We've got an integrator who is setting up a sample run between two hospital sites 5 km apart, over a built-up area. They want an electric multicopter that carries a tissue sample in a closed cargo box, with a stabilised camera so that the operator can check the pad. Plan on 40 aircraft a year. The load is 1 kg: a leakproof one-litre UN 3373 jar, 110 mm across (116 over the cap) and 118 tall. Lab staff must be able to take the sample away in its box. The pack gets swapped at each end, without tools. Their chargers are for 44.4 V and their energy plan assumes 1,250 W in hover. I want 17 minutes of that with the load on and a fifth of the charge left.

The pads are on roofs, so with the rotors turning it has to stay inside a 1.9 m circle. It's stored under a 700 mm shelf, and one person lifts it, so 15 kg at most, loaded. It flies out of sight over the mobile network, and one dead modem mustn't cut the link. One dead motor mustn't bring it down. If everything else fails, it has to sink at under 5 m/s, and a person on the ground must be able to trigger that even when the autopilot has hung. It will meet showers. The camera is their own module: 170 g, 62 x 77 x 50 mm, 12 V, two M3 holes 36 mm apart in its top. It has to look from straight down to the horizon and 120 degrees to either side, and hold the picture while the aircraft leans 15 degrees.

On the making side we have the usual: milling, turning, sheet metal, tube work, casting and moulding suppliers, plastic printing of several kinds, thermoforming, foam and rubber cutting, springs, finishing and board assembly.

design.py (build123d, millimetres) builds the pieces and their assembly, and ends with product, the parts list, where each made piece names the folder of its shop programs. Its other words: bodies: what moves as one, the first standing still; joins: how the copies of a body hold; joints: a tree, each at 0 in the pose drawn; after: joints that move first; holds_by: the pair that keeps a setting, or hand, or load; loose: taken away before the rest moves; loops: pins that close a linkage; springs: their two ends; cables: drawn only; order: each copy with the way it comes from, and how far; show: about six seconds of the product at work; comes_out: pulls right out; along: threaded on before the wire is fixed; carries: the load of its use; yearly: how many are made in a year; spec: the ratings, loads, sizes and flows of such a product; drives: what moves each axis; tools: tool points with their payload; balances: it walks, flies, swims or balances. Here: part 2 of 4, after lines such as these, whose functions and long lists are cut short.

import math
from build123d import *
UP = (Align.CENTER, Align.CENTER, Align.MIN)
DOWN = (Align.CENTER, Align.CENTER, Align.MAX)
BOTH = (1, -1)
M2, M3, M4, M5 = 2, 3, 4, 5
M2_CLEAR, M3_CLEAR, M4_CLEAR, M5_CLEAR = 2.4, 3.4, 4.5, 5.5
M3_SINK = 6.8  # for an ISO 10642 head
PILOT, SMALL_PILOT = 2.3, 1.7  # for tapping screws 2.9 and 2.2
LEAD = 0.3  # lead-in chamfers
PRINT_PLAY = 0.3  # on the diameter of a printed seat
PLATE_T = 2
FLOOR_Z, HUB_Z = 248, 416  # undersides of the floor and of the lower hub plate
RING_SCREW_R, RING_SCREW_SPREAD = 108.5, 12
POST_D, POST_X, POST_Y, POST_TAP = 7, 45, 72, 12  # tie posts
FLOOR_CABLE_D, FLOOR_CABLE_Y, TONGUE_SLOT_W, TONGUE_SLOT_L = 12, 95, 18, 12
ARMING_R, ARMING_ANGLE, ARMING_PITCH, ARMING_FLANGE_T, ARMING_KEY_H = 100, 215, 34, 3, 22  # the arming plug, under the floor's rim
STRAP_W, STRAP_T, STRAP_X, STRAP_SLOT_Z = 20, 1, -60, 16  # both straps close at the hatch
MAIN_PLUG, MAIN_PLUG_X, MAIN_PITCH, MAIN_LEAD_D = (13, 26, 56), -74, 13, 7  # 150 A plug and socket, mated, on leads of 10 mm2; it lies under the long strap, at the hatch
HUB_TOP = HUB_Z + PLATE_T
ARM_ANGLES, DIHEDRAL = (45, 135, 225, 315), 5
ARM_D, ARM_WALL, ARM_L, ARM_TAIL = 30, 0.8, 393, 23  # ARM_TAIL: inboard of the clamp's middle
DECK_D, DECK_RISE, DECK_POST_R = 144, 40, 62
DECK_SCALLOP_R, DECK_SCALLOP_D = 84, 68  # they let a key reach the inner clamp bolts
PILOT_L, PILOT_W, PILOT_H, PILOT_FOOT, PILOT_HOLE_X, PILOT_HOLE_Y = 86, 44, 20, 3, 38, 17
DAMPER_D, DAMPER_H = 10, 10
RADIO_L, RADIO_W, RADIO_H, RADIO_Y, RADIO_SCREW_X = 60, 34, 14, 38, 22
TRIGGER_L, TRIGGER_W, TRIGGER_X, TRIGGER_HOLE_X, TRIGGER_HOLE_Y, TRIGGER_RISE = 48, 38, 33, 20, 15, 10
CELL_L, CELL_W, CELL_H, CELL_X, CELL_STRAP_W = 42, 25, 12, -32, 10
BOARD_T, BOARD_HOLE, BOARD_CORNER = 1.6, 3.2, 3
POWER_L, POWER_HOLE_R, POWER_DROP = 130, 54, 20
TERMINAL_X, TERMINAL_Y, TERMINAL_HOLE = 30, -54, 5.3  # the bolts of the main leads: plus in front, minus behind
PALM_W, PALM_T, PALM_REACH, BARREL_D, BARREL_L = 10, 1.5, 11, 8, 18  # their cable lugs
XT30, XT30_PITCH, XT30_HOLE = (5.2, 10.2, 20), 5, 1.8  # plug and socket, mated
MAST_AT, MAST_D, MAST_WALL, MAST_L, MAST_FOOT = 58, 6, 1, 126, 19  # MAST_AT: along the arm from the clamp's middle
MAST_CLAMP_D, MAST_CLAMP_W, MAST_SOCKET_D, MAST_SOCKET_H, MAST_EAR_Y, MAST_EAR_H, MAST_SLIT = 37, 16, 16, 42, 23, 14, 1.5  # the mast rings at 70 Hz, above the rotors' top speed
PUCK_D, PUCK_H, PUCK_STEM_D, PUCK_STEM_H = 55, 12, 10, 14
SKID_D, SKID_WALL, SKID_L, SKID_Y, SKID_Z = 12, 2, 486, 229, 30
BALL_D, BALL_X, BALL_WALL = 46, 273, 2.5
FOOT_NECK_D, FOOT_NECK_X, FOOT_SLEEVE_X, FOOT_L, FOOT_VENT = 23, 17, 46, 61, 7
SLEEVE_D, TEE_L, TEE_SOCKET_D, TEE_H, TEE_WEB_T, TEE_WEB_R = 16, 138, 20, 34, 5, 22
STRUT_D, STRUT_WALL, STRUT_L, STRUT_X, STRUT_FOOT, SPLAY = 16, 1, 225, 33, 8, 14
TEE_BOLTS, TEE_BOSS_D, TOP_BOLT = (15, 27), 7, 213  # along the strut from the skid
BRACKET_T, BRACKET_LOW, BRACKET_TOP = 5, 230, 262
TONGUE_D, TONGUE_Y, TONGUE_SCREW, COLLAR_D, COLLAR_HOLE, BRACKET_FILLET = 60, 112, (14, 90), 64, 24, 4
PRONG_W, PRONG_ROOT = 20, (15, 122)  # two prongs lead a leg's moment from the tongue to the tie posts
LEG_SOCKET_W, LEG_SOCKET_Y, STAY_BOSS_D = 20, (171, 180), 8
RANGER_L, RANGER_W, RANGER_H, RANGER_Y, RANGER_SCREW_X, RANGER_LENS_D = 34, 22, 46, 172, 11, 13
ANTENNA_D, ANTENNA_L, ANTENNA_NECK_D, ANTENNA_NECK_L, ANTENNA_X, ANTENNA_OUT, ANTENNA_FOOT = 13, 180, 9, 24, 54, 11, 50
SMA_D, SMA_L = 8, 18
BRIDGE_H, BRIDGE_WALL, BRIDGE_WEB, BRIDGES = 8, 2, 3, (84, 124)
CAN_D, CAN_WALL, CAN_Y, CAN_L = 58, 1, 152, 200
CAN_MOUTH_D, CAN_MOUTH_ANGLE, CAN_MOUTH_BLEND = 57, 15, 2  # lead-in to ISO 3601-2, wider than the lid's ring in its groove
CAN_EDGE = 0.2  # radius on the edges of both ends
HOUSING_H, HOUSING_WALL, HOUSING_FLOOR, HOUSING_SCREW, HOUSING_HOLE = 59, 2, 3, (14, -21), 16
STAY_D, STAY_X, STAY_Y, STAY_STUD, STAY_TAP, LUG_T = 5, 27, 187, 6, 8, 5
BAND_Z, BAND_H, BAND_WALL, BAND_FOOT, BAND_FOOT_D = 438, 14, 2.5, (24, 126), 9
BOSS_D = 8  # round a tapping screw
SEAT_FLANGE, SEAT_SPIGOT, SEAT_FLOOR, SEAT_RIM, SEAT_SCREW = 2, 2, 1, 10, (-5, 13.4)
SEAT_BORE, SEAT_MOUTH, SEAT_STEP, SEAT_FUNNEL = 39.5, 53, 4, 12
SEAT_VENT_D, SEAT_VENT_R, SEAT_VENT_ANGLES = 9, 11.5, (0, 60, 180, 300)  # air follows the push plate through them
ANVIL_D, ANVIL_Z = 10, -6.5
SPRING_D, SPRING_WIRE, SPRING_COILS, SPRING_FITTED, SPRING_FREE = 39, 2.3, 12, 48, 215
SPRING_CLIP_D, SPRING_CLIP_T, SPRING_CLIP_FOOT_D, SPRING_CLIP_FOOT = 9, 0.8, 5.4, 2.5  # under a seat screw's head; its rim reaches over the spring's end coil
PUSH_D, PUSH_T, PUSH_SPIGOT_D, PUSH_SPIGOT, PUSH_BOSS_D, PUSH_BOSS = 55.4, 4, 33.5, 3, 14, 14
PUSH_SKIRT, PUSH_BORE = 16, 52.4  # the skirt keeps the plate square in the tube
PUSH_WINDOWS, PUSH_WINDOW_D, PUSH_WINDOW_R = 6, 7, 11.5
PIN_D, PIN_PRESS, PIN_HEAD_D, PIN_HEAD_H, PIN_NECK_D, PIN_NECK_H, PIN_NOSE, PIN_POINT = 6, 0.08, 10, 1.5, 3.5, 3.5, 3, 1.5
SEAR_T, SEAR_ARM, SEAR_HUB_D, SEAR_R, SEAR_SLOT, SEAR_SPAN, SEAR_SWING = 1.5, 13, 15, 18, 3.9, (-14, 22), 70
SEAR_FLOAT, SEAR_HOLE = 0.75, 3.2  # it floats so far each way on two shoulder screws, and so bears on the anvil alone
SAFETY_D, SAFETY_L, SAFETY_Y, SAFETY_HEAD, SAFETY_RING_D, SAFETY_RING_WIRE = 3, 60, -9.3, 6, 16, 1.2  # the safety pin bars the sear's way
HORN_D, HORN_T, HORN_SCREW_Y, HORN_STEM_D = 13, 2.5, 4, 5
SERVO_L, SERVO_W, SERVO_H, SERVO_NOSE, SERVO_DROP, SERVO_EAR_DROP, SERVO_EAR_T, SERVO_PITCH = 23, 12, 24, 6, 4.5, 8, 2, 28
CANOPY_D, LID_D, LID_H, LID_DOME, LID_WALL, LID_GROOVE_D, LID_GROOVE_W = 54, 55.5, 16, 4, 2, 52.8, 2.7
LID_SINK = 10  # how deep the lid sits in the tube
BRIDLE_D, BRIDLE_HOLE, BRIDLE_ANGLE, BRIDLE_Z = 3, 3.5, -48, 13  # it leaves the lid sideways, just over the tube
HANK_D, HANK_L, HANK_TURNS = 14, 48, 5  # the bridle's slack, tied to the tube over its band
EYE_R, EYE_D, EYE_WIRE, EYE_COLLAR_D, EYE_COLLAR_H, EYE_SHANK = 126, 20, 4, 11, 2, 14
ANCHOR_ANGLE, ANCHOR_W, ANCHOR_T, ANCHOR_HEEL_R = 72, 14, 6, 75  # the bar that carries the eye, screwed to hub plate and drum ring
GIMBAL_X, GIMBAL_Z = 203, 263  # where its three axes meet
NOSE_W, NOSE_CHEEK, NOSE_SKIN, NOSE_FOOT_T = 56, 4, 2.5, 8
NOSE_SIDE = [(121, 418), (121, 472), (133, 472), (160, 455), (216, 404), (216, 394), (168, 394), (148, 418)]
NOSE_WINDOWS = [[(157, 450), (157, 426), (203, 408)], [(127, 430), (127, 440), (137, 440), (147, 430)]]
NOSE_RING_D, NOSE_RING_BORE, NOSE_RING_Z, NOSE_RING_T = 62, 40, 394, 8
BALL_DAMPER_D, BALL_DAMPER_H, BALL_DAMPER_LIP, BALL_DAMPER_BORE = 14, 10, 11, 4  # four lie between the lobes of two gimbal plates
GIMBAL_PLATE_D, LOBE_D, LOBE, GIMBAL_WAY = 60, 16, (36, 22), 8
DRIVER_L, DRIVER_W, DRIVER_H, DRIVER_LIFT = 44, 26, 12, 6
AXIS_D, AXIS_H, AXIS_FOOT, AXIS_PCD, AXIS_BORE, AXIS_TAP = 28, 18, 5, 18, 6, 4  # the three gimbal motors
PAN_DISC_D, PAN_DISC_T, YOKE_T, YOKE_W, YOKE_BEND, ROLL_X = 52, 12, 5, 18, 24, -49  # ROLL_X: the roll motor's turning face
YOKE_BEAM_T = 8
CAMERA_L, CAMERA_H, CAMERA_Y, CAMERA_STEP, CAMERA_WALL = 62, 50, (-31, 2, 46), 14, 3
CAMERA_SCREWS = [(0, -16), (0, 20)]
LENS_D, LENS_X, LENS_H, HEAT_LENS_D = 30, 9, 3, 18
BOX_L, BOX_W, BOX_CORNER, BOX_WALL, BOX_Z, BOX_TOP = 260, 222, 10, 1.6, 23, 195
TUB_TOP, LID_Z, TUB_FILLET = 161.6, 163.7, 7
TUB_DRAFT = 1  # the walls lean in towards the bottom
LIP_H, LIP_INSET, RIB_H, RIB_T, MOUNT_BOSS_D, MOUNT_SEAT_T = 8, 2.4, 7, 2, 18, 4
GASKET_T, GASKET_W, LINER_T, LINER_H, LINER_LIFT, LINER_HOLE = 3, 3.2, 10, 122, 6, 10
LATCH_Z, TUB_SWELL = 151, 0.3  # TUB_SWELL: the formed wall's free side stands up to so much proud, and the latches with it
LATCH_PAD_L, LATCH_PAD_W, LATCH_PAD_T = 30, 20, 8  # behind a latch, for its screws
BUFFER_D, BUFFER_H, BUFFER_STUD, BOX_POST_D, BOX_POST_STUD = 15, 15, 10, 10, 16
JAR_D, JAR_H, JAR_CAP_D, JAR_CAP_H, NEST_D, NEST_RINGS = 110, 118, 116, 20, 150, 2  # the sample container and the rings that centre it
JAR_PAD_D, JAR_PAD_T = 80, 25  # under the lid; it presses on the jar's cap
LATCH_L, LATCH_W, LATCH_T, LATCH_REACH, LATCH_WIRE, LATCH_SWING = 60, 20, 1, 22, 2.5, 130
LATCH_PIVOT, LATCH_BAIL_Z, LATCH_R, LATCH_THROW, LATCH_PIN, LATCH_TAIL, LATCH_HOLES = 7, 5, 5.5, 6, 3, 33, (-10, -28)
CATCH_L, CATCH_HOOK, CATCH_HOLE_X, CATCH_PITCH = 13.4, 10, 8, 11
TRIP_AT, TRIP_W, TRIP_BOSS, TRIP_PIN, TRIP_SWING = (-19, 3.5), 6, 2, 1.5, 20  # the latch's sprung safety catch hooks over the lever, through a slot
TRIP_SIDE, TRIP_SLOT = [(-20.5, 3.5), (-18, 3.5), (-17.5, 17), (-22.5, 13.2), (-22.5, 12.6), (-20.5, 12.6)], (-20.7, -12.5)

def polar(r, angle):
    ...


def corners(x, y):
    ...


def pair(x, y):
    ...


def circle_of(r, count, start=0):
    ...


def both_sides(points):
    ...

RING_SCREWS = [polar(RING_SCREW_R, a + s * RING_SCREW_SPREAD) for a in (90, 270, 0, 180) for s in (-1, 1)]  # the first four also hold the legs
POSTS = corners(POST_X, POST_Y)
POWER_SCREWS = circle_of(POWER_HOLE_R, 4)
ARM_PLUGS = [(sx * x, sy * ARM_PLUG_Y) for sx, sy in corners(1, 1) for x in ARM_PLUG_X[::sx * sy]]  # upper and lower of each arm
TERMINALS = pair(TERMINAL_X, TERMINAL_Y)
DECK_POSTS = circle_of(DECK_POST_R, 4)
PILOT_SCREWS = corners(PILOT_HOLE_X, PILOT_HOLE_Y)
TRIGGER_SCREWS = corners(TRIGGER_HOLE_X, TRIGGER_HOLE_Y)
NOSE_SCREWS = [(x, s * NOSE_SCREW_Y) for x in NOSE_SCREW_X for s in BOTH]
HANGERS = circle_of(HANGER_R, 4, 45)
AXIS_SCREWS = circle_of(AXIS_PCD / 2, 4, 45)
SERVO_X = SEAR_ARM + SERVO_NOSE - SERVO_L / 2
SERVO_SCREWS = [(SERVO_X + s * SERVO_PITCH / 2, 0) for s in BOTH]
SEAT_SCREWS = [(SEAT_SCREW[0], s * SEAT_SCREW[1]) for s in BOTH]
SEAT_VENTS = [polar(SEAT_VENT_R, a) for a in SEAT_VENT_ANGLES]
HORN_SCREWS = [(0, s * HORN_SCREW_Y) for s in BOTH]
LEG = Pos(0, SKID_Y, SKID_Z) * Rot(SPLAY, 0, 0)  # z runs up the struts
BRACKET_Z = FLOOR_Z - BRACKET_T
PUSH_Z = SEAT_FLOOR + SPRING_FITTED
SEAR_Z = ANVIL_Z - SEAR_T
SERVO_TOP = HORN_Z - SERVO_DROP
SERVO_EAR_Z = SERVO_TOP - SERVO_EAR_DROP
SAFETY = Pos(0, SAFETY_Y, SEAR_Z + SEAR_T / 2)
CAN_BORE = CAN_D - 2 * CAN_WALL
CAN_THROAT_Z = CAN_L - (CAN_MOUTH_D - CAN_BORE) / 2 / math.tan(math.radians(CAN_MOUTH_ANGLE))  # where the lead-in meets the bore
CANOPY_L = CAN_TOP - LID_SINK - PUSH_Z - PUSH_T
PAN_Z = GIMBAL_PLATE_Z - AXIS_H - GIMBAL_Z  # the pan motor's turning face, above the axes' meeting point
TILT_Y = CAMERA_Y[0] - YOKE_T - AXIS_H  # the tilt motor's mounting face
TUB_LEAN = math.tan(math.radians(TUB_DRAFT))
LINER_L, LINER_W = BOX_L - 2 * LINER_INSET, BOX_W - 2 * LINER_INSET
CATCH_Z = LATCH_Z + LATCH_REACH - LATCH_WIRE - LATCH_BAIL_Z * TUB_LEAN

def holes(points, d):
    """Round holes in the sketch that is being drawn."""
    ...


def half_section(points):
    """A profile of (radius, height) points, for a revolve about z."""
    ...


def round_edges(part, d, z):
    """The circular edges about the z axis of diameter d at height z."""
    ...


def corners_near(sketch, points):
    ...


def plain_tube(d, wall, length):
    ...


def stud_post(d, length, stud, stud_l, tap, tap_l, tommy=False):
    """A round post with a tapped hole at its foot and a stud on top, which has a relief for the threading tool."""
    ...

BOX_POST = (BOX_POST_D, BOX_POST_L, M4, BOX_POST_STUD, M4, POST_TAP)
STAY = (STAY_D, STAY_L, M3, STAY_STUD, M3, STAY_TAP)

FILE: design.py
def make_deck():
    with BuildPart() as deck:
        with BuildSketch() as outline:
            Circle(DECK_D / 2)
            add(holes(circle_of(DECK_SCALLOP_R, 4, 45), DECK_SCALLOP_D), mode=Mode.SUBTRACT)
            fillet([v for v in outline.vertices() if min(abs(v.X), abs(v.Y)) > 1 and Vector(v).length > DECK_D / 2 - 1], 4)
            Circle(M4_CLEAR / 2, mode=Mode.SUBTRACT)
            add(holes(DECK_POSTS + corners(RADIO_SCREW_X, RADIO_Y) + [(TRIGGER_X + x, y) for x, y in TRIGGER_SCREWS], M3_CLEAR), mode=Mode.SUBTRACT)
            add(holes([(TRIGGER_X, 0), *both_sides([(0, RADIO_Y)])], RADIO_W - 8), mode=Mode.SUBTRACT)
            with Locations(*[(CELL_X, s * (CELL_W / 2 + STRAP_T)) for s in BOTH]):
                SlotCenterToCenter(CELL_STRAP_W + 1, 3 * STRAP_T, mode=Mode.SUBTRACT)
        extrude(amount=PLATE_T)
    return deck.part


def make_cell_strap():
    """Round the trigger cell and the deck, whose underside is z = 0."""
    with BuildPart() as strap:
        with BuildSketch(Plane.YZ):
            with Locations((0, (CELL_H + PLATE_T) / 2)):
                RectangleRounded(CELL_W + 2 * STRAP_T, CELL_H + PLATE_T + 2 * STRAP_T, STRAP_T)
                Rectangle(CELL_W, CELL_H + PLATE_T, mode=Mode.SUBTRACT)
        extrude(amount=CELL_STRAP_W / 2, both=True)
    return strap.part


def make_autopilot():
    with BuildPart() as pilot:
        with BuildSketch():
            RectangleRounded(PILOT_L, PILOT_W, 4)
            add(holes(PILOT_SCREWS, M3_CLEAR), mode=Mode.SUBTRACT)
        extrude(amount=PILOT_FOOT)
        Box(2 * PILOT_HOLE_X - 10, PILOT_W, PILOT_H - 8, align=UP)  # the carrier, with its two rows of sockets
        Box(PILOT_W - 6, PILOT_W - 6, PILOT_H, align=UP)  # the sensor cube
        with Locations((0, 0, PILOT_H - 8)):
            with GridLocations(PILOT_W + 8, 10, 2, 4):
                Box(4, 8, 4, align=DOWN, mode=Mode.SUBTRACT)
    return pilot.part


def make_damper():
    with BuildPart() as damper:
        Cylinder(DAMPER_D / 2, DAMPER_H, align=UP)
        with Locations(Pos(0, 0, DAMPER_H), Rot(180, 0, 0)):
            Hole(M3 / 2, 4.5)
    return damper.part


def make_radio():
    with BuildPart() as radio:
        Box(RADIO_L, RADIO_W, RADIO_H, align=UP)
        fillet(radio.edges().filter_by(Axis.Z), 3)
        with Locations((RADIO_L / 2, 0, RADIO_H / 2)):
            Cylinder(3.2, 12, rotation=(0, 90, 0))  # SMA socket
        with Locations(*[Pos(x, y) * Rot(180, 0, 0) for x, y in pair(RADIO_SCREW_X, 0)]):
            Hole(M3 / 2, 6)
    return radio.part


def bare_board(length, width, screws):
    with BuildPart() as board:
        with BuildSketch():
            RectangleRounded(length, width, BOARD_CORNER)
            add(holes(screws, BOARD_HOLE), mode=Mode.SUBTRACT)
        extrude(amount=BOARD_T)
    return board.part


def make_power_board():
    with BuildPart() as board:
        add(bare_board(POWER_L, POWER_L, POWER_SCREWS))
        with Locations(*TERMINALS):
            Hole(TERMINAL_HOLE / 2)
        with Locations(*[(x + s * XT30_PITCH / 2, y) for x, y in ARM_PLUGS for s in BOTH]):
            Hole(XT30_HOLE / 2)
    return board.part


def make_cable_lug():
    """Its palm lies under z = 0, and its barrel hangs at -x."""
    with BuildPart() as lug:
        with BuildSketch():
            SlotCenterPoint((-PALM_REACH / 2, 0), (0, 0), PALM_W)
            Circle(TERMINAL_HOLE / 2, mode=Mode.SUBTRACT)
        extrude(amount=-PALM_T)
        with Locations((-PALM_REACH, 0)):
            Cylinder(BARREL_D / 2, BARREL_L, align=DOWN)
    return lug.part


def make_trigger_board():
    return bare_board(TRIGGER_L, TRIGGER_W, TRIGGER_SCREWS)


def make_block(length, width, height, edge):
    """The case of a small bought unit."""
    with BuildPart() as block:
        Box(length, width, height, align=UP)
        fillet(block.edges().filter_by(Axis.Z), edge)
    return block.part


def make_plug(length, width, height):
    """A keyed plug and its socket as one block"""
    with BuildPart() as plug:
        Box(length, width, height, align=UP)
        chamfer(plug.edges().filter_by(Axis.Z).group_by(Axis.Y)[0], length / 4)  # the minus side
    return plug.part


def make_arming_plug():
    """A panel socket, whose flange lies under z = 0, and its loop key as one piece"""
    height, width, _ = MAIN_PLUG
    with BuildPart() as plug:
        with BuildSketch():
            SlotOverall(ARMING_PITCH + 8, height + 2)
            add(holes(pair(ARMING_PITCH / 2, 0), M3_CLEAR), mode=Mode.SUBTRACT)
        extrude(amount=-ARMING_FLANGE_T)
        with BuildSketch(Plane.XY.offset(height)):
            RectangleRounded(width, height, 2)
        extrude(amount=-height - ARMING_FLANGE_T - ARMING_KEY_H)
        with BuildSketch(Plane.XZ):  # the key's finger hole
            with Locations((0, 3 - ARMING_KEY_H)):
                SlotOverall(width - 6, 6)
        extrude(amount=height, both=True, mode=Mode.SUBTRACT)
    return plug.part


def make_cable_grommet(hole, bore, flange, two_flanges):
    """It lines a hole in a plate that lies on z = 0."""
    with BuildPart() as grommet:
        Cylinder(hole / 2, PLATE_T, align=UP)
        with Locations((0, 0, PLATE_T), *([(0, 0, -1.5)] if two_flanges else [])):
            Cylinder(flange / 2, 1.5, align=UP)
        Hole(bore / 2)
    return grommet.part


def make_mast_clamp():
    slant = Rot(0, -DIHEDRAL, 0)
    with BuildPart() as clamp:
        with BuildSketch(Plane(slant * Plane.YZ.location)):
            Circle(MAST_CLAMP_D / 2)
            RectangleRounded(MAST_EAR_Y + 5, MAST_EAR_H, 1.5, align=(Align.MIN, Align.CENTER))
        extrude(amount=MAST_CLAMP_W / 2, both=True)
        Cylinder(MAST_SOCKET_D / 2, MAST_SOCKET_H, align=UP)
        with Locations((0, 0, MAST_SOCKET_H)):
            Hole((MAST_D + PRINT_PLAY) / 2, MAST_SOCKET_H - MAST_FOOT)
        with Locations(slant):
            Cylinder(ARM_D / 2, 2 * MAST_CLAMP_W, rotation=(0, 90, 0), mode=Mode.SUBTRACT)
            Box(2 * MAST_CLAMP_W, MAST_CLAMP_D, MAST_SLIT, align=(Align.CENTER, Align.MIN, Align.CENTER), mode=Mode.SUBTRACT)
        with Locations(slant * Pos(0, MAST_EAR_Y)):
            Hole(M3_CLEAR / 2)
    return clamp.part


def make_mast():
    return plain_tube(MAST_D, MAST_WALL, MAST_L)


def make_satellite_antenna():
    with BuildPart() as puck:
        revolve(half_section([(0, 0), (PUCK_STEM_D, 0), (PUCK_D / 2, PUCK_H / 3), (PUCK_D / 2, PUCK_H), (0, PUCK_H)]), Axis.Z)
        fillet(round_edges(puck, PUCK_D, PUCK_H), PUCK_H / 2)
        Cylinder(PUCK_STEM_D / 2, PUCK_STEM_H, align=DOWN)
        Hole(MAST_D / 2 + 0.05, PUCK_STEM_H, mode=Mode.SUBTRACT)
        Cylinder(MAST_D, PUCK_H, align=UP)
    return puck.part


# ---- Landing gear

def make_leg_bracket():
    """Drawn where it sits on the +y side."""
    with BuildSketch() as sockets:
        for s in BOTH:
            with Locations((s * STRUT_X, sum(LEG_SOCKET_Y) / 2)):
                SlotCenterToCenter(LEG_SOCKET_Y[1] - LEG_SOCKET_Y[0], LEG_SOCKET_W, rotation=90)
            with Locations((s * STAY_X, (STAY_Y + LEG_SOCKET_Y[0]) / 2)):
                SlotCenterToCenter(STAY_Y - LEG_SOCKET_Y[0], STAY_BOSS_D, rotation=90)
        fillet([v for v in sockets.vertices() if v.Y > STAY_Y + 1 and abs(v.X) > STAY_X + 1], BRACKET_FILLET)
    with BuildSketch() as collar:
        add(sockets.sketch)
        with Locations((0, CAN_Y)):
            Circle(COLLAR_D / 2)
        fillet([v for v in collar.vertices() if abs((Vector(v) - Vector(0, CAN_Y)).length - COLLAR_D / 2) < 1e-3 and v.Y > CAN_Y + 1], BRACKET_FILLET)
    with BuildPart() as bracket:
        with BuildSketch(Plane.XY.offset(BRACKET_Z)) as foot:
            add(collar.sketch)
            with Locations((0, (TONGUE_Y + CAN_Y) / 2)):
                SlotCenterToCenter(CAN_Y - TONGUE_Y, TONGUE_D, rotation=90)
            for s in BOTH:
                SlotCenterPoint((s * (PRONG_ROOT[0] + POST_X) / 2, (PRONG_ROOT[1] + POST_Y) / 2), (s * POST_X, POST_Y), PRONG_W)
            fillet([v for v in foot.vertices() if abs(abs(v.X) - TONGUE_D / 2) < 1e-3 and TONGUE_Y + 1 < v.Y < CAN_Y], BRACKET_FILLET)
            fillet([v for v in foot.vertices() if abs((Vector(v) - Vector(0, TONGUE_Y)).length - TONGUE_D / 2) < 1e-3 and abs(v.X) > 1 and v.Y < TONGUE_Y - 1], BRACKET_FILLET)
        extrude(amount=BRACKET_T)
        with BuildSketch(Plane.XY.offset(BRACKET_TOP)):
            add(collar.sketch)
        extrude(amount=FLOOR_Z - BRACKET_TOP)
        with BuildSketch(Plane.XY.offset(BRACKET_LOW)):
            add(sockets.sketch)
        extrude(amount=BRACKET_Z - BRACKET_LOW)
        with Locations((0, CAN_Y, BRACKET_TOP)):
            CounterBoreHole(COLLAR_HOLE / 2, (CAN_D + PRINT_PLAY) / 2, BRACKET_TOP - FLOOR_Z)
        with BuildSketch(Plane.XY.offset(BRACKET_Z)):
            with Locations((0, FLOOR_CABLE_Y + TONGUE_SLOT_L / 2)):
                SlotCenterToCenter(TONGUE_SLOT_L, TONGUE_SLOT_W, rotation=90)
            add(holes(TONGUE_HOLES, M3_CLEAR))
            add(holes(POSTS[:2], M4_CLEAR))
        extrude(amount=BRACKET_T, mode=Mode.SUBTRACT)
        with Locations(*[(x, y, FLOOR_Z) for x, y in pair(RANGER_SCREW_X, RANGER_Y)]):
            CounterSinkHole(M3_CLEAR / 2, M3_SINK / 2, BRACKET_T, counter_sink_angle=90)
        with Locations(*[(x, y, BRACKET_TOP) for x, y in pair(STAY_X, STAY_Y)]):
            Hole(M3 / 2, STAY_TAP)
        for s in BOTH:
            with Locations(LEG * Pos(s * STRUT_X, 0, STRUT_FOOT + STRUT_L)):
                Cylinder(STRUT_SEAT_D / 2, 2 * (BRACKET_TOP - BRACKET_LOW), align=DOWN, mode=Mode.SUBTRACT)
            with Locations(LEG * Pos(s * STRUT_X, 0, TOP_BOLT)):
                Cylinder(M3_CLEAR / 2, LEG_SOCKET_W + 2, rotation=(0, 90, 0), mode=Mode.SUBTRACT)
    return bracket.part


STRUT_SEAT_D = STRUT_D + 0.1
TONGUE_HOLES = RING_SCREWS[:2] + pair(*TONGUE_SCREW) + pair(HOUSING_SCREW[0], CAN_Y + HOUSING_SCREW[1])


def make_strut():
    with BuildPart() as strut:
        add(plain_tube(STRUT_D, STRUT_WALL, STRUT_L))
        with Locations(*[Pos(0, 0, t - STRUT_FOOT) * Rot(90, 0, 0) for t in TEE_BOLTS], Pos(0, 0, TOP_BOLT - STRUT_FOOT) * Rot(0, 90, 0)):
            Hole(M3_CLEAR / 2)
    return strut.part


def make_skid():
    return plain_tube(SKID_D, SKID_WALL, SKID_L)


def make_skid_tee():
    with BuildPart() as tee:
        Cylinder(SLEEVE_D / 2, TEE_L, rotation=(0, 90, 0))
        with BuildSketch(Plane.XZ) as web:
            Rectangle(TEE_L - 2, SLEEVE_D / 2 - 1, align=(Align.CENTER, Align.MIN))
            with Locations(*pair(STRUT_X, 0)):
                Rectangle(TEE_SOCKET_D - 2, TEE_H, align=(Align.CENTER, Align.MIN))
            fillet([v for v in web.vertices() if 1 < v.Y < SLEEVE_D and abs(v.X) < TEE_L / 2 - 2], TEE_WEB_R)
        extrude(amount=TEE_WEB_T / 2, both=True)
        with Locations(*pair(STRUT_X, 0)):
            Cylinder(TEE_SOCKET_D / 2, TEE_H, align=UP)
            Sphere(TEE_SOCKET_D / 2 - 0.5)
        bolts = [Pos(s * STRUT_X, 0, t) * Rot(90, 0, 0) for s in BOTH for t in TEE_BOLTS]
        with Locations(*bolts):
            Cylinder(TEE_BOSS_D / 2, TEE_SOCKET_D + 1)
            Hole(M3_CLEAR / 2)
        with Locations(*[(s * STRUT_X, 0, TEE_H) for s in BOTH]):
            CounterSinkHole((STRUT_D + PRINT_PLAY) / 2, STRUT_D / 2 + 0.6, TEE_H - STRUT_FOOT, counter_sink_angle=90)
        Cylinder((SKID_D + PRINT_PLAY) / 2, TEE_L, rotation=(0, 90, 0), mode=Mode.SUBTRACT)
    return tee.part


def make_ball_foot():
    """The ball's centre is the origin; the skid comes from -x, a little higher."""
    rise = SKID_Z - BALL_D / 2
    with BuildPart() as foot:
        for x, z, d in ((FOOT_NECK_X, rise / 4, FOOT_NECK_D), (FOOT_SLEEVE_X, rise, SLEEVE_D - 1)):
            with BuildSketch(Plane.YZ.offset(-x)):
                with Locations((0, z)):
                    Circle(d / 2)
        loft()
        with BuildSketch(Plane.YZ.offset(-FOOT_L)):
            with Locations((0, rise)):
                Circle(SLEEVE_D / 2 + 0.5)
        extrude(amount=FOOT_L - FOOT_SLEEVE_X + 2)
        Sphere(BALL_D / 2)
        Sphere(BALL_D / 2 - BALL_WALL, mode=Mode.SUBTRACT)
        with Locations(Pos(-FOOT_L, 0, rise) * Rot(0, -90, 0)):
            CounterBoreHole(FOOT_VENT / 2, (SKID_D + PRINT_PLAY) / 2, SKID_L / 2 - BALL_X + FOOT_L, FOOT_L - BALL_D / 4)
    return foot.part


def make_antenna_bridge():
    with BuildPart() as bridge:
        with BuildSketch():
            Rectangle(2 * STRUT_X, BRIDGE_WEB)
            for s in BOTH:
                SlotCenterPoint((s * (STRUT_X + ANTENNA_X) / 2, ANTENNA_OUT / 2), (s * STRUT_X, 0), 2 * BRIDGE_WEB)
            add(holes(pair(STRUT_X, 0), STRUT_D + 2 * BRIDGE_WALL))
            add(holes(pair(ANTENNA_X, ANTENNA_OUT), ANTENNA_D + 2 * BRIDGE_WALL))
            add(holes(pair(STRUT_X, 0), STRUT_D + PRINT_PLAY), mode=Mode.SUBTRACT)
            add(holes(pair(ANTENNA_X, ANTENNA_OUT), ANTENNA_D + PRINT_PLAY), mode=Mode.SUBTRACT)
        extrude(amount=BRIDGE_H)
    return bridge.part


def make_rod_antenna():
    with BuildPart() as antenna:
        Cylinder(ANTENNA_NECK_D / 2, ANTENNA_NECK_L, align=UP)
        with Locations((0, 0, ANTENNA_NECK_L)):
            Cylinder(ANTENNA_D / 2, ANTENNA_L - ANTENNA_NECK_L, align=UP)
        fillet(antenna.edges().group_by(Axis.Z)[-1], ANTENNA_D / 3)
        with Locations(Rot(180, 0, 0)):
            Hole(6.35 / 2, 6)  # SMA, 1/4-36
    return antenna.part


def make_antenna_plug():
    with BuildPart() as plug:
        with BuildSketch():
            RegularPolygon(SMA_D / 2, 6, major_radius=False)
        extrude(amount=-SMA_L / 2)
        Cylinder(SMA_D / 4, SMA_L, align=DOWN)
        Cylinder(6.35 / 2, 5, align=UP)  # SMA, 1/4-36
    return plug.part


def make_rangefinder():
    with BuildPart() as ranger:
        Box(RANGER_L, RANGER_W, RANGER_H, align=DOWN)
        chamfer(ranger.edges().filter_by(Axis.Z), 3)
        with Locations(*[Pos(x, y, -RANGER_H) * Rot(180, 0, 0) for x, y in pair(RANGER_L / 4 - 0.5, 0)]):
            Hole(RANGER_LENS_D / 2, 2)
        with Locations(*pair(RANGER_SCREW_X, 0)):
            Cylinder(M3 / 2, 7, align=DOWN, mode=Mode.SUBTRACT)
    return ranger.part


# ---- Parachute launchers

def make_launcher_housing():
    inner, lug = CAN_D / 2 - HOUSING_WALL, STAY_Y - CAN_Y
    with BuildPart() as housing:
        with BuildSketch(Plane.XY.offset(HOUSING_H)):
            for s in BOTH:
                SlotCenterPoint((s * STAY_X / 2, lug / 2), (s * STAY_X, lug), BOSS_D)
        extrude(amount=-LUG_T)
        Cylinder(CAN_D / 2, HOUSING_H, align=UP)
        chamfer(round_edges(housing, CAN_D, 0), 0.5)
        with Locations((0, 0, HOUSING_H)):
            Hole(inner, HOUSING_H - HOUSING_FLOOR)
        with Locations(*pair(*HOUSING_SCREW)):
            Cylinder(BOSS_D / 2 - 0.5, 10, align=UP)
        with BuildSketch(Plane.XY.offset(HOUSING_H - SEAT_SPIGOT)):  # lugs for the spring seat
            for x, y in SEAT_SCREWS:
                SlotCenterPoint((1.35 * x, 1.35 * y), (x, y), BOSS_D)
        extrude(amount=-12)
        with BuildSketch():  # pillars for the servo
            for (x, y), s in zip(SERVO_SCREWS, BOTH):
                with Locations((x + s, y)):
                    Rectangle(6, BOSS_D)
            with Locations((inner, 0)):
                Rectangle(3, BOSS_D, align=(Align.MAX, Align.CENTER))
        extrude(amount=HOUSING_H + SERVO_EAR_Z)
        with Locations(((COLLAR_HOLE - HOUSING_HOLE) / 2, 0)):  # air and the servo's lead come in through the bracket
            Hole(HOUSING_HOLE / 2)
        with Locations(*[Pos(x, y) * Rot(180, 0, 0) for x, y in pair(*HOUSING_SCREW)], *[Pos(x, y, HOUSING_H) for x, y in SEAT_SCREWS]):
            Hole(PILOT / 2, 15)
        with Locations(*[(x, y, HOUSING_H + SERVO_EAR_Z) for x, y in SERVO_SCREWS]):
            Hole(SMALL_PILOT / 2, 6)
        with Locations(*pair(STAY_X, lug)):
            Hole(M3_CLEAR / 2)
        with Locations(Pos(0, 0, HOUSING_H) * SAFETY * Rot(0, 90, 0)):
            Hole((SAFETY_D + PRINT_PLAY) / 2)
    return housing.part


SEAT_SPIGOT_D, SEAT_RIM_D, SEAT_HOLE = CAN_D - 2 * HOUSING_WALL - 0.4, CAN_BORE - 0.3, PIN_D + 0.3


def make_spring_seat():
    with BuildPart() as seat:
        Cylinder(CAN_D / 2, SEAT_FLANGE, align=UP)
        Cylinder(SEAT_RIM_D / 2, SEAT_RIM, align=UP)
        Cylinder(SEAT_SPIGOT_D / 2, SEAT_SPIGOT, align=DOWN)
        Cylinder(ANVIL_D / 2, -ANVIL_Z, align=DOWN)  # the sear bears on it
        chamfer(round_edges(seat, SEAT_RIM_D, SEAT_RIM) + round_edges(seat, SEAT_SPIGOT_D, -SEAT_SPIGOT), LEAD)
        with Locations((0, 0, SEAT_RIM)):
            CounterBoreHole(SEAT_HOLE / 2, SEAT_BORE / 2, SEAT_RIM - SEAT_FLOOR)
            Hole(SEAT_MOUTH / 2, SEAT_RIM - SEAT_STEP)
        with Locations((0, 0, SEAT_FLOOR)):
            CounterSinkHole(SEAT_HOLE / 2, SEAT_FUNNEL / 2, counter_sink_angle=90)  # it finds the latch pin
        with Locations(*SEAT_SCREWS):
            Hole(M3_CLEAR / 2)
        with Locations(*SEAT_VENTS):
            Hole(SEAT_VENT_D / 2)
    return seat.part


def make_launcher_tube():
    with BuildPart() as tube:
        Cylinder(CAN_D / 2, CAN_L, align=UP)
        with Locations((0, 0, CAN_L)):
            CounterSinkHole(CAN_BORE / 2, CAN_MOUTH_D / 2, counter_sink_angle=2 * CAN_MOUTH_ANGLE)
        fillet(round_edges(tube, CAN_BORE, CAN_THROAT_Z), CAN_MOUTH_BLEND)
        fillet(tube.faces().filter_by(Plane.XY).edges(), CAN_EDGE)
    return tube.part


def make_launcher_spring():
    """Its coils are drawn as a tube, with a gap over the end coil where the clips reach in."""
    with BuildPart() as spring:
        add(plain_tube(SPRING_D, SPRING_WIRE, SPRING_FITTED))
        with Locations((SEAT_SCREW[0], 0, SPRING_WIRE)):
            Box(SPRING_CLIP_D + 2 * LEAD, SPRING_D, SPRING_CLIP_T + 2 * (SPRING_CLIP_FOOT - SPRING_WIRE), align=UP, mode=Mode.SUBTRACT)
    return spring.part


def make_spring_clip():
    """It stands on the seat's floor, inside the spring."""
    with BuildPart() as clip:
        Cylinder(SPRING_CLIP_FOOT_D / 2, SPRING_CLIP_FOOT + SPRING_CLIP_T, align=UP)
        with Locations((0, 0, SPRING_CLIP_FOOT)):
            Cylinder(SPRING_CLIP_D / 2, SPRING_CLIP_T, align=UP)
        Hole(M3_CLEAR / 2)
    return clip.part


def make_push_plate():
    with BuildPart() as plate:
        Cylinder(PUSH_D / 2, PUSH_T + PUSH_SKIRT, align=UP)
        chamfer(plate.edges().filter_by(GeomType.CIRCLE), 2 * LEAD)
        with Locations((0, 0, PUSH_T + PUSH_SKIRT)):
            Hole(PUSH_BORE / 2, PUSH_SKIRT)
        Cylinder(PUSH_SPIGOT_D / 2, PUSH_SPIGOT, align=DOWN)  # centres the spring
        Cylinder(PUSH_BOSS_D / 2, PUSH_BOSS, align=DOWN)
        with Locations((0, 0, PUSH_T)):
            CounterBoreHole(PIN_D / 2, PIN_HEAD_D / 2 + 0.25, PIN_HEAD_H)
            with PolarLocations(PUSH_WINDOW_R, PUSH_WINDOWS):
                Hole(PUSH_WINDOW_D / 2)
    return plate.part


def make_latch_pin():
    """Heights as in the launcher."""
    head = PUSH_Z + PUSH_T - PIN_HEAD_H
    with BuildPart() as pin:
        for d, low, high in ((PIN_D, SEAR_Z - PIN_NOSE, SEAR_Z), (PIN_NECK_D, SEAR_Z, head), (PIN_D, SEAR_Z + PIN_NECK_H, head), (PIN_D + PIN_PRESS, PUSH_Z - PUSH_BOSS, head), (PIN_HEAD_D, head, head + PIN_HEAD_H)):
            with Locations((0, 0, low)):
                Cylinder(d / 2, high - low, align=UP)
        chamfer(pin.edges().group_by(Axis.Z)[0], PIN_POINT)
    return pin.part


def make_sear():
    """It turns about the origin; the latch pin stands at -x."""
    with BuildPart() as sear:
        with BuildSketch():
            Polygon((0, 0), *[polar(2 * SEAR_R, 180 + a) for a in SEAR_SPAN], align=None)
            Circle(SEAR_R, mode=Mode.INTERSECT)
            Circle(SEAR_HUB_D / 2)
            SlotArc(Edge.make_circle(SEAR_ARM, start_angle=180 + 2 * SEAR_SPAN[0], end_angle=180), SEAR_SLOT, mode=Mode.SUBTRACT)
            add(holes(HORN_SCREWS, SEAR_HOLE), mode=Mode.SUBTRACT)
        extrude(amount=SEAR_T)
    return sear.part


def make_safety_pin():
    """It lies along x, its head on the housing's wall; the sprung ball at its tip is left out"""
    wall = math.sqrt((CAN_D / 2) ** 2 - (SAFETY_Y + SAFETY_HEAD / 2) ** 2)
    with BuildPart() as pin:
        with Locations(Pos(-wall, 0, 0) * Rot(0, 90, 0)):
            Cylinder(SAFETY_D / 2, SAFETY_L, align=UP)
            Cylinder(SAFETY_HEAD / 2, SAFETY_HEAD, align=DOWN)
        chamfer(pin.edges().group_by(Axis.X)[-1], 2 * LEAD)
        with Locations((-wall - (SAFETY_HEAD + SAFETY_RING_D) / 2, 0, 0)):
            Torus(SAFETY_RING_D / 2, SAFETY_RING_WIRE / 2, rotation=(90, 0, 0))
    return pin.part


def make_servo_case():
    """Heights as in the launcher."""
    with BuildPart() as case:
        with Locations((SERVO_X, 0, SERVO_TOP)):
            Box(SERVO_L, SERVO_W, SERVO_H, align=DOWN)
        with BuildSketch(Plane.XY.offset(SERVO_EAR_Z)):
            with Locations((SERVO_X, 0)):
                RectangleRounded(SERVO_PITCH + 5, SERVO_W, 1)
            add(holes(SERVO_SCREWS, M2_CLEAR), mode=Mode.SUBTRACT)
        extrude(amount=SERVO_EAR_T)
        with Locations((SEAR_ARM, 0, SERVO_TOP)):
            Hole(HORN_STEM_D / 2 + 0.03, 6)
    return case.part

def make_servo_horn():
    with BuildPart() as horn:
        Cylinder(HORN_D / 2, HORN_T, align=DOWN)
        Cylinder(HORN_STEM_D / 2, SERVO_DROP + 6, align=DOWN)
        with Locations(*HORN_SCREWS):
            Hole(M2 / 2)
    return horn.part


def make_canopy():
    """Packed; its foot stands in the push plate's skirt."""
    with BuildPart() as canopy:
        Cylinder(PUSH_BORE / 2 - LEAD, PUSH_SKIRT + 1, align=UP)
        with Locations((0, 0, CANOPY_L)):
            Cylinder(CANOPY_D / 2, CANOPY_L - PUSH_SKIRT - 1, align=DOWN)
        fillet(canopy.edges().group_by(Axis.Z)[0], 4)
    return canopy.part


def make_launcher_lid():
    with BuildPart() as lid:
        with BuildSketch(Plane.XZ):
            Rectangle(LID_D, LID_H, align=(Align.CENTER, Align.MIN))
            with Locations((0, LID_H)):
                Ellipse(LID_D / 2 - 0.5, LID_DOME)
                Ellipse(LID_D / 2 - 2 * LID_WALL, LID_DOME - LID_WALL, mode=Mode.SUBTRACT)
            Rectangle(LID_D - 4 * LID_WALL, LID_H, align=(Align.CENTER, Align.MIN), mode=Mode.SUBTRACT)
            with Locations((LID_GROOVE_D / 2, LID_SINK / 2)):
                Rectangle(LID_D, LID_GROOVE_W, align=(Align.MIN, Align.CENTER), mode=Mode.SUBTRACT)
            split(bisect_by=Plane.YZ)
        revolve(axis=Axis.Z)
        with Locations(Rot(0, 0, BRIDLE_ANGLE) * Pos(LID_D / 2, 0, BRIDLE_Z) * Rot(0, 90, 0)):
            Hole(BRIDLE_HOLE / 2, LID_D / 4)
    return lid.part


def make_bridle_eye():
    with BuildPart() as eye:
        Cylinder(EYE_COLLAR_D / 2, EYE_COLLAR_H, align=UP)
        Cylinder(M5 / 2, EYE_SHANK, align=DOWN)
        with Locations((0, 0, (EYE_COLLAR_H + EYE_D) / 2)):
            Torus((EYE_D - EYE_WIRE) / 2, EYE_WIRE / 2, rotation=(90, 0, 0))
    return eye.part


def make_bridle_hank():
    """The folded cord with its turns round it, as one piece"""
    with BuildPart() as hank:
        Cylinder((HANK_D - BRIDLE_D) / 2, HANK_L, align=UP)
        fillet(hank.edges().filter_by(GeomType.CIRCLE), BRIDLE_D)
        with Locations(*[(0, 0, HANK_L * (k + 1) / (HANK_TURNS + 1)) for k in range(HANK_TURNS)]):
            Torus(HANK_D / 2 - BRIDLE_D * 2 / 3, BRIDLE_D * 2 / 3)
    return hank.part


ANCHOR_HOLES = [(EYE_R, M5_CLEAR), (RING_SCREW_R, M3_CLEAR), (ANCHOR_HEEL_R, M3_CLEAR)]


def make_anchor_bar():
    """It lies along x, as far from the origin as from the aircraft's axis."""
    with BuildPart() as bar:
        with BuildSketch():
            SlotCenterPoint(((EYE_R + ANCHOR_HEEL_R) / 2, 0), (EYE_R, 0), ANCHOR_W)
            for r, d in ANCHOR_HOLES:
                add(holes([(r, 0)], d), mode=Mode.SUBTRACT)
        extrude(amount=ANCHOR_T)
    return bar.part


def make_canister_band():
    x, y = BAND_FOOT[0], BAND_FOOT[1] - CAN_Y
    with BuildPart() as band:
        with BuildSketch():
            Circle(CAN_D / 2 + BAND_WALL)
            for s in BOTH:
                SlotCenterPoint((s * x / 2, y / 2), (s * x, y), BAND_FOOT_D)
        extrude(amount=BAND_H)
        with Locations(*pair(x, y)):
            Cylinder(BAND_FOOT_D / 2, BAND_Z - HUB_TOP, align=DOWN)
        with Locations((0, 0, BAND_H)):
            CounterSinkHole(CAN_D / 2 + PRINT_PLAY, CAN_D / 2 + 0.7, counter_sink_angle=90)
        with Locations(*[Pos(s * x, y, HUB_TOP - BAND_Z) * Rot(180, 0, 0) for s in BOTH]):
            Hole(PILOT / 2, 9)
    return band.part


def make_stay():
    return stud_post(*STAY)


# ---- Camera gimbal

def make_gimbal_bracket():
    """Drawn where it sits."""
    with BuildPart() as bracket:
        with BuildSketch(Plane.XZ) as side:
            Polygon(*NOSE_SIDE, align=None)
            fillet(corners_near(side, NOSE_SIDE[2:4]), 12)
        extrude(amount=NOSE_W / 2, both=True)
        with BuildSketch(Plane.XZ):  # hollow between the cheeks, under the skin and over the foot
            (x0, z0), (_, z1), (x2, _), (x3, z3), (x4, z4), (_, z5), (x6, _), (x7, _) = NOSE_SIDE
            skin = 1.4 * NOSE_SKIN
            Polygon((x0 - 1, z0 + NOSE_FOOT_T), (x0 - 1, z1 - skin), (x2, z1 - skin), (x3, z3 - skin), (x4, z4 - skin), (x4, z5), (x7, z5), (x7, z0 + NOSE_FOOT_T), align=None)
        extrude(amount=NOSE_W / 2 - NOSE_CHEEK, both=True, mode=Mode.SUBTRACT)
        with BuildSketch(Plane.XZ) as windows:
            for window in NOSE_WINDOWS:
                Polygon(*window, align=None)
            fillet(windows.vertices(), 1)
        extrude(amount=NOSE_W, both=True, mode=Mode.SUBTRACT)
        with Locations((GIMBAL_X, 0, NOSE_RING_Z)):
            Cylinder(NOSE_RING_D / 2, NOSE_RING_T, align=UP)
            Cylinder(NOSE_RING_BORE / 2, NOSE_RING_T, align=UP, mode=Mode.SUBTRACT)
        with Locations(*[(GIMBAL_X + x, y, NOSE_RING_Z + NOSE_RING_T) for x, y in HANGERS]):
            Cylinder(3.3, NOSE_W, align=UP, mode=Mode.SUBTRACT)  # room for the screws and their driver
            Hole(M3_CLEAR / 2, NOSE_RING_T)
        with Locations(*[(x, y, HUB_TOP) for x, y in NOSE_SCREWS]):
            Hole(M3_CLEAR / 2, NOSE_FOOT_T)
    return bracket.part


def make_gimbal_plate():
    with BuildPart() as plate:
        with BuildSketch() as outline:
            Circle(GIMBAL_PLATE_D / 2)
            for x, y in corners(*LOBE):
                SlotCenterPoint((x / 2, y / 2), (x, y), LOBE_D)
            fillet([v for v in outline.vertices() if abs(Vector(v).length - GIMBAL_PLATE_D / 2) < 1e-3 and abs(v.Y) > 1], 4)
            add(holes([(0, 0), *corners(*LOBE)], GIMBAL_WAY), mode=Mode.SUBTRACT)
            add(holes(HANGERS, M3_CLEAR), mode=Mode.SUBTRACT)
            add(holes(AXIS_SCREWS, M2_CLEAR), mode=Mode.SUBTRACT)
        extrude(amount=PLATE_T)
    return plate.part


def make_damper_ball():
    """Its necks sit in two plates, the lower one under z = 0; the pin that keeps it from tearing off is left out"""
    with BuildPart() as ball:
        with Locations((0, 0, BALL_DAMPER_H / 2)):
            Cylinder(BALL_DAMPER_D / 2, BALL_DAMPER_H)
            fillet(ball.edges().filter_by(GeomType.CIRCLE), (BALL_DAMPER_D - BALL_DAMPER_LIP) / 2)
            Cylinder(GIMBAL_WAY / 2, BALL_DAMPER_H + 2 * PLATE_T)
        with Locations((0, 0, BALL_DAMPER_H + PLATE_T), (0, 0, -2 * PLATE_T)):
            Cylinder(BALL_DAMPER_LIP / 2, PLATE_T, align=UP)
        Hole(BALL_DAMPER_BORE / 2)
    return ball.part


def make_gimbal_driver():
    with BuildPart() as driver:
        with Locations((0, 0, DRIVER_LIFT)):
            Box(DRIVER_L, DRIVER_W, DRIVER_H, align=UP)
        with Locations(*corners(DRIVER_L / 2 - 4, DRIVER_W / 2 - 4)):
            Box(8, 8, DRIVER_LIFT, align=UP)
    return driver.part


def make_axis_stator():
    """A gimbal motor's fixed part, from its mounting face up."""
    with BuildPart() as stator:
        Cylinder(AXIS_D / 2, AXIS_FOOT, align=UP)
        Cylinder(AXIS_D / 2 - 2, AXIS_H - AXIS_FOOT, align=UP)
        Hole(AXIS_BORE / 2)
        with Locations(*AXIS_SCREWS):
            Hole(M2 / 2, AXIS_TAP)
    return stator.part


def make_axis_rotor():
    with BuildPart() as rotor:
        with Locations((0, 0, AXIS_H)):
            Cylinder(AXIS_D / 2, AXIS_H - AXIS_FOOT - 0.5, align=DOWN)
        chamfer(rotor.edges().group_by(Axis.Z)[-1], 0.8)
        Cylinder(AXIS_D / 2 - 1.97, AXIS_H - AXIS_FOOT + 0.03, align=UP, mode=Mode.SUBTRACT)
        Hole(AXIS_BORE / 2)
        with Locations(*[(x, y, AXIS_H) for x, y in AXIS_SCREWS]):
            Hole(M2 / 2, AXIS_TAP)
    return rotor.part


def motor_pad_holes():
    with BuildSketch() as pad:
        Circle(GIMBAL_WAY / 2)
        add(holes(AXIS_SCREWS, M2_CLEAR))
    return pad.sketch


def make_pan_arm():
    """The origin is where the gimbal's axes meet."""
    back, top = ROLL_X - AXIS_H, PAN_Z - PAN_DISC_T
    with BuildPart() as arm:
        with BuildSketch(Plane.XZ):
            with BuildLine():
                FilletPolyline((0, top + YOKE_BEAM_T / 2), (back - YOKE_BEAM_T / 2, top + YOKE_BEAM_T / 2), (back - YOKE_BEAM_T / 2, 0), radius=YOKE_BEND)
            trace(line_width=YOKE_BEAM_T)
        extrude(amount=YOKE_W / 2, both=True)
        with BuildSketch(Plane.YZ.offset(back - YOKE_T)):
            Circle(AXIS_D / 2 - 2)  # the screw heads lie in it
        extrude(amount=-YOKE_T, mode=Mode.SUBTRACT)
        with Locations((0, 0, top)):
            Cylinder(PAN_DISC_D / 2, YOKE_T, align=UP)
            Cylinder(AXIS_D / 2 - 1, PAN_DISC_T, align=UP)
        with BuildSketch(Plane.YZ.offset(back)):
            Circle(AXIS_D / 2 + 1)
        extrude(amount=-YOKE_T)
        with Locations((0, 0, top)):
            Cylinder(AXIS_D / 2 - 2.5, PAN_DISC_T - YOKE_T, align=UP, mode=Mode.SUBTRACT)  # the screw heads lie in it
        with BuildSketch(Plane.XY.offset(PAN_Z), Plane.YZ.offset(back)):
            add(motor_pad_holes())
        extrude(amount=-YOKE_T, mode=Mode.SUBTRACT)
    return arm.part


def make_roll_arm():
    side, back = TILT_Y, ROLL_X + YOKE_T - YOKE_BEAM_T / 2
    with BuildPart() as arm:
        with BuildSketch():
            with BuildLine():
                FilletPolyline((back, 0), (back, side - YOKE_BEAM_T / 2), (0, side - YOKE_BEAM_T / 2), radius=YOKE_BEND)
            trace(line_width=YOKE_BEAM_T)
        extrude(amount=YOKE_W / 2, both=True)
        for plane, d in ((Plane.YZ.offset(ROLL_X), AXIS_D + 1), (Plane.ZX.offset(side - YOKE_T), AXIS_D - 4)):  # room for the roll motor, and for the screw heads
            with BuildSketch(plane):
                Circle(d / 2)
            extrude(amount=-YOKE_T, mode=Mode.SUBTRACT)
        pads = (Plane.YZ.offset(ROLL_X), Plane.XZ.offset(-side))
        with BuildSketch(*pads):
            Circle(AXIS_D / 2)
        extrude(amount=YOKE_T)
        with BuildSketch(*pads):
            add(motor_pad_holes())
        extrude(amount=YOKE_T, mode=Mode.SUBTRACT)
    return arm.part


def make_camera_cradle():
    """An angle from the tilt motor over the camera's back"""
    y0, _, y2 = CAMERA_Y
    side = Plane.XZ.offset(YOKE_T - y0)
    with BuildPart() as cradle:
        with BuildSketch(side):
            Circle(AXIS_D / 2)
            Rectangle(AXIS_D, CAMERA_H / 2 + CAMERA_WALL, align=(Align.CENTER, Align.MIN))
            add(motor_pad_holes(), mode=Mode.SUBTRACT)
        extrude(amount=-YOKE_T)
        with BuildSketch(Plane.XZ.offset(-y0)):
            Circle(AXIS_D / 2 - 2.5)  # the screw heads lie in it
        extrude(amount=YOKE_T - CAMERA_WALL, mode=Mode.SUBTRACT)
        with BuildSketch(Plane.XY.offset(CAMERA_H / 2)):
            with Locations((0, y0 - 1)):
                Rectangle(AXIS_D, CAMERA_SCREWS[-1][1] - y0 + 8, align=(Align.CENTER, Align.MIN))
            add(holes(CAMERA_SCREWS, M3_CLEAR), mode=Mode.SUBTRACT)
        extrude(amount=CAMERA_WALL)
    return cradle.part


def make_camera():
    """A zoom camera and, beside it, a smaller heat camera; both look down."""
    y0, y1, y2 = CAMERA_Y
    with BuildPart() as camera:
        with Locations((0, (y1 + y2) / 2, 0)):
            Box(CAMERA_L, y2 - y1, CAMERA_H)
        with Locations((0, (y0 + y2) / 2, CAMERA_H / 2)):
            Box(CAMERA_L - 4, y2 - y0, CAMERA_H - CAMERA_STEP, align=DOWN)
        chamfer(camera.edges().filter_by(Axis.X).group_by(Axis.Y)[-1], 1.5)
        for y, z, d in (((y1 + y2) / 2, -CAMERA_H / 2, LENS_D), ((y0 + y1) / 2, CAMERA_STEP - CAMERA_H / 2, HEAT_LENS_D)):
            with Locations((LENS_X, y, z)):
                Cylinder(d / 2, LENS_H, align=DOWN)
                Cylinder(d / 2 - 3, LENS_H, align=DOWN, mode=Mode.SUBTRACT)
        with Locations(*[(x, y, CAMERA_H / 2) for x, y in CAMERA_SCREWS]):
            Hole(M3 / 2, 7)
    return camera.part


# ---- Cargo box

def box_plan(inset):
    with BuildSketch() as plan:
        RectangleRounded(BOX_L - 2 * inset, BOX_W - 2 * inset, BOX_CORNER - inset)
    return plan.sketch


def on_end_wall(z, lean):
    """Frames on the box's two end walls, with x up the wall and z out of it."""
    wall = Plane((-BOX_L / 2 + (TUB_TOP - z) * lean, 0, z), x_dir=(-lean, 0, 1), z_dir=(-1, 0, -lean))
    return [Rot(0, 0, a) * wall.location * Pos(0, 0, TUB_SWELL) for a in (0, 180)]


LATCHES, CATCHES = on_end_wall(LATCH_Z, TUB_LEAN), on_end_wall(CATCH_Z, 0)
LATCH_SCREWS = [place * Pos(x, 0, 0) for place in LATCHES for x in LATCH_HOLES]
CATCH_SCREWS = [place * Pos(CATCH_HOLE_X, s * CATCH_PITCH / 2, 0) for place in CATCHES for s in BOTH]


def basin(inset, top=TUB_TOP):
    """The tub's solid form, so far inside its outer face."""
    low = BOX_Z + inset
    with BuildPart() as form:
        with BuildSketch(Plane.XY.offset(top)):
            add(box_plan(inset - (top - TUB_TOP) * TUB_LEAN))
        extrude(amount=low - top, taper=TUB_DRAFT)
        fillet(form.edges().group_by(Axis.Z)[0], TUB_FILLET - inset)
    return form.part


def make_box_tub():
    """Heights as in the aircraft."""
    with BuildPart() as tub:
        add(basin(0))
        add(basin(BOX_WALL), mode=Mode.SUBTRACT)
        with Locations(*LATCH_SCREWS):
            Cylinder(M3_CLEAR / 2, 4 * BOX_WALL, mode=Mode.SUBTRACT)
    return tub.part


LATCH_PAD_HOLES = pair((LATCH_HOLES[0] - LATCH_HOLES[1]) / 2, 0)


def make_latch_pad():
    with BuildPart() as pad:
        with BuildSketch():
            RectangleRounded(LATCH_PAD_L, LATCH_PAD_W, 3)
            add(holes(LATCH_PAD_HOLES, PILOT), mode=Mode.SUBTRACT)
        extrude(amount=LATCH_PAD_T)
    return pad.part


def make_box_lid():
    """Heights as in the aircraft."""
    ceiling = BOX_TOP - BOX_WALL
    with BuildPart() as lid:
        with BuildSketch(Plane.XY.offset(LID_Z)):
            add(box_plan(0))
        extrude(amount=BOX_TOP - LID_Z)
        fillet(lid.edges().group_by(Axis.Z)[-1], 2 * BOX_WALL)
        with BuildSketch(Plane.XY.offset(LID_Z)):  # the lip that centres the tub
            add(box_plan(LIP_INSET))
        extrude(amount=-LIP_H)
        chamfer(lid.edges().group_by(Axis.Z)[0], 0.6)
        with BuildPart(mode=Mode.SUBTRACT) as room:
            with BuildSketch(Plane.XY.offset(ceiling)):
                add(box_plan(BOX_WALL))
            extrude(amount=LID_Z + 2 - ceiling)
            fillet(room.edges().group_by(Axis.Z)[-1], BOX_WALL)
        with BuildSketch(Plane.XY.offset(LID_Z + 2)):
            add(box_plan(LIP_INSET + BOX_WALL))
        extrude(amount=-LIP_H - 2, mode=Mode.SUBTRACT)
        with BuildSketch(Plane.XY.offset(ceiling + 0.5)):  # ribs from the latches to the mounts
            with Locations(*pair(POST_X, 0)):
                Rectangle(RIB_T, BOX_W - 2 * BOX_WALL)
            with Locations((0, -POST_Y), (0, 0), (0, POST_Y)):
                Rectangle(BOX_L - 2 * BOX_WALL, RIB_T)
            add(holes(POSTS, MOUNT_BOSS_D))
        extrude(amount=-RIB_H - 0.5)
        with Locations(*[place * Pos(CATCH_L / 2 - LATCH_T, 0, 0) for place in CATCHES]):  # seats of the catch plates
            Box(2 * BOSS_D, LATCH_PAD_W, BOX_WALL + LATCH_PAD_T, align=DOWN)
        with Locations(*[Pos(x, y, ceiling - RIB_H) * Rot(180, 0, 0) for x, y in POSTS]):
            CounterBoreHole(M4_CLEAR / 2, MOUNT_BOSS_D / 2 - 4, RIB_H + BOX_WALL - MOUNT_SEAT_T)
        with Locations(*CATCH_SCREWS):
            Hole(PILOT / 2, BOX_WALL + LATCH_PAD_T)
    return lid.part


def make_box_gasket():
    with BuildPart() as gasket:
        with BuildSketch():
            add(box_plan(LIP_INSET - GASKET_W))
            add(box_plan(LIP_INSET), mode=Mode.SUBTRACT)
        extrude(amount=GASKET_T)
    return gasket.part


def liner(length, height, lean, notch=None, access=()):
    """A foam panel that widens by the angle lean from its lower edge."""
    flare = height * math.tan(math.radians(lean))
    with BuildPart() as panel:
        with BuildSketch():
            Polygon(*pair(length / 2 + flare, height / 2), *pair(-length / 2, -height / 2), align=None)
            if notch:
                with Locations((0, height / 2)):
                    RectangleRounded(notch[0], 2 * notch[1], 2, mode=Mode.SUBTRACT)
            if access:
                add(holes(access, LINER_HOLE), mode=Mode.SUBTRACT)
        extrude(amount=LINER_T)
    return panel.part


def make_flat_liner():
    return liner(LINER_L, LINER_W, 0)


def make_lid_liner():
    """A key reaches the lid's screws through it."""
    return liner(LINER_L, LINER_W, 0, access=POSTS)


def make_jar_nest():
    return plain_tube(NEST_D, (NEST_D - JAR_D - 1) / 2, LINER_T)


def make_jar_pad():
    with BuildPart() as pad:
        Cylinder(JAR_PAD_D / 2, JAR_PAD_T, align=UP)
    return pad.part


def make_side_liner():
    return liner(BOX_L - 2 * BOX_CORNER - 4, LINER_H, TUB_DRAFT)


def make_end_liner():
    return liner(LINER_W, LINER_H, TUB_DRAFT, (LATCH_PAD_W + 2, 38))


def make_box_post():
    return stud_post(*BOX_POST, tommy=True)


def make_buffer():
    with BuildPart() as buffer:
        Cylinder(BUFFER_D / 2, BUFFER_H, align=UP)
        Cylinder(M4 / 2, BUFFER_H + BUFFER_STUD, align=UP)
        Hole(M4 / 2, 5)
    return buffer.part


def make_sample_jar():
    with BuildPart() as jar:
        Cylinder(JAR_D / 2, JAR_H, align=UP)
        with Locations((0, 0, JAR_H)):
            Cylinder(JAR_CAP_D / 2, JAR_CAP_H, align=DOWN)
        fillet(jar.edges().group_by(Axis.Z)[0], 6)
    return jar.part


LEVER_W = LATCH_W - 2 * LATCH_WIRE - 2


def make_latch_base():
    wide, ear = LEVER_W - 2 * LATCH_T - 0.3, LATCH_R - LATCH_T - 0.3
    with BuildPart() as base:
        with Locations(((ear - LATCH_TAIL) / 2, 0, 0)):
            Box(LATCH_TAIL + ear, wide, LATCH_T, align=UP)
        fillet(base.edges().filter_by(Axis.Z).group_by(Axis.X)[0], wide / 3)
        with BuildSketch(Plane.XZ):
            with Locations((0, LATCH_PIVOT)):
                Circle(ear)
            Rectangle(2 * ear, LATCH_PIVOT, align=(Align.CENTER, Align.MIN))
        extrude(amount=wide / 2, both=True)
        with Locations((0, 0, LATCH_T)):
            Box(3 * ear, wide - 2 * LATCH_T, LATCH_L, align=UP, mode=Mode.SUBTRACT)
        with Locations(*[(TRIP_AT[0], s * (TRIP_W + LATCH_T + 0.3) / 2) for s in BOTH]):  # the safety catch's ears and pin
            Box(2 * TRIP_BOSS, LATCH_T, TRIP_AT[1] + TRIP_BOSS, align=UP)
        with Locations(Pos(TRIP_AT[0], 0, TRIP_AT[1]) * Rot(90, 0, 0)):
            Cylinder(TRIP_PIN / 2, TRIP_W + LATCH_T)
        with Locations(*[(x, 0) for x in LATCH_HOLES]):
            Hole(M3_CLEAR / 2)
        with Locations(Pos(0, 0, LATCH_PIVOT) * Rot(90, 0, 0)):
            Cylinder(LATCH_PIN / 2, LEVER_W + 1.4)
            with Locations(*[(0, 0, s * (LEVER_W / 2 + 0.4)) for s in BOTH]):
                Cylinder(LATCH_PIN * 0.8, 0.6)
    return base.part


def make_latch_lever():
    top, tail = LATCH_PIVOT + LATCH_R, LATCH_REACH - LATCH_L
    with BuildPart() as lever:
        with BuildSketch(Plane.XZ):
            for place, r in (((0, LATCH_PIVOT), LATCH_R), ((-LATCH_THROW, LATCH_BAIL_Z), LATCH_WIRE / 2 + LATCH_T), ((0.72 * tail, top - LATCH_T), LATCH_T)):
                with Locations(place):
                    Circle(r)
            make_hull()
        extrude(amount=LEVER_W / 2, both=True)
        with Locations((0, 0, top - LATCH_T)):
            Box(4 * LATCH_L, LEVER_W - 2 * LATCH_T, LATCH_L, align=DOWN, mode=Mode.SUBTRACT)
        with Locations((LATCH_L / 2, 0, top)):
            Box(LATCH_L, LEVER_W - 2 * LATCH_T, 4 * LATCH_T, mode=Mode.SUBTRACT)
        with BuildSketch(Plane.XZ):  # the finger tab
            Polygon((0.7 * tail, top - LATCH_T), (0.7 * tail, top), (0.85 * tail, top), (tail, top + 2 * LATCH_T), (tail, top + LATCH_T), (0.85 * tail, top - LATCH_T), align=None)
        extrude(amount=LEVER_W / 2, both=True)
        with Locations((sum(TRIP_SLOT) / 2, 0, top)):
            Box(TRIP_SLOT[1] - TRIP_SLOT[0], TRIP_W + 2 * LEAD, 4 * LATCH_T, mode=Mode.SUBTRACT)
        for x, z, d in ((0, LATCH_PIVOT, LATCH_PIN), (-LATCH_THROW, LATCH_BAIL_Z, LATCH_WIRE)):
            with Locations(Pos(x, 0, z) * Rot(90, 0, 0)):
                Hole(d / 2 + 0.05)
    return lever.part


def make_safety_catch():
    """The closing lever pushes its ramp aside; its spring is left out"""
    with BuildPart() as catch:
        with BuildSketch(Plane.XZ):
            Polygon(*TRIP_SIDE, align=None)
            add(holes([TRIP_AT], 2 * TRIP_BOSS))
            add(holes([TRIP_AT], TRIP_PIN + 0.1), mode=Mode.SUBTRACT)
        extrude(amount=TRIP_W / 2, both=True)
    return catch.part
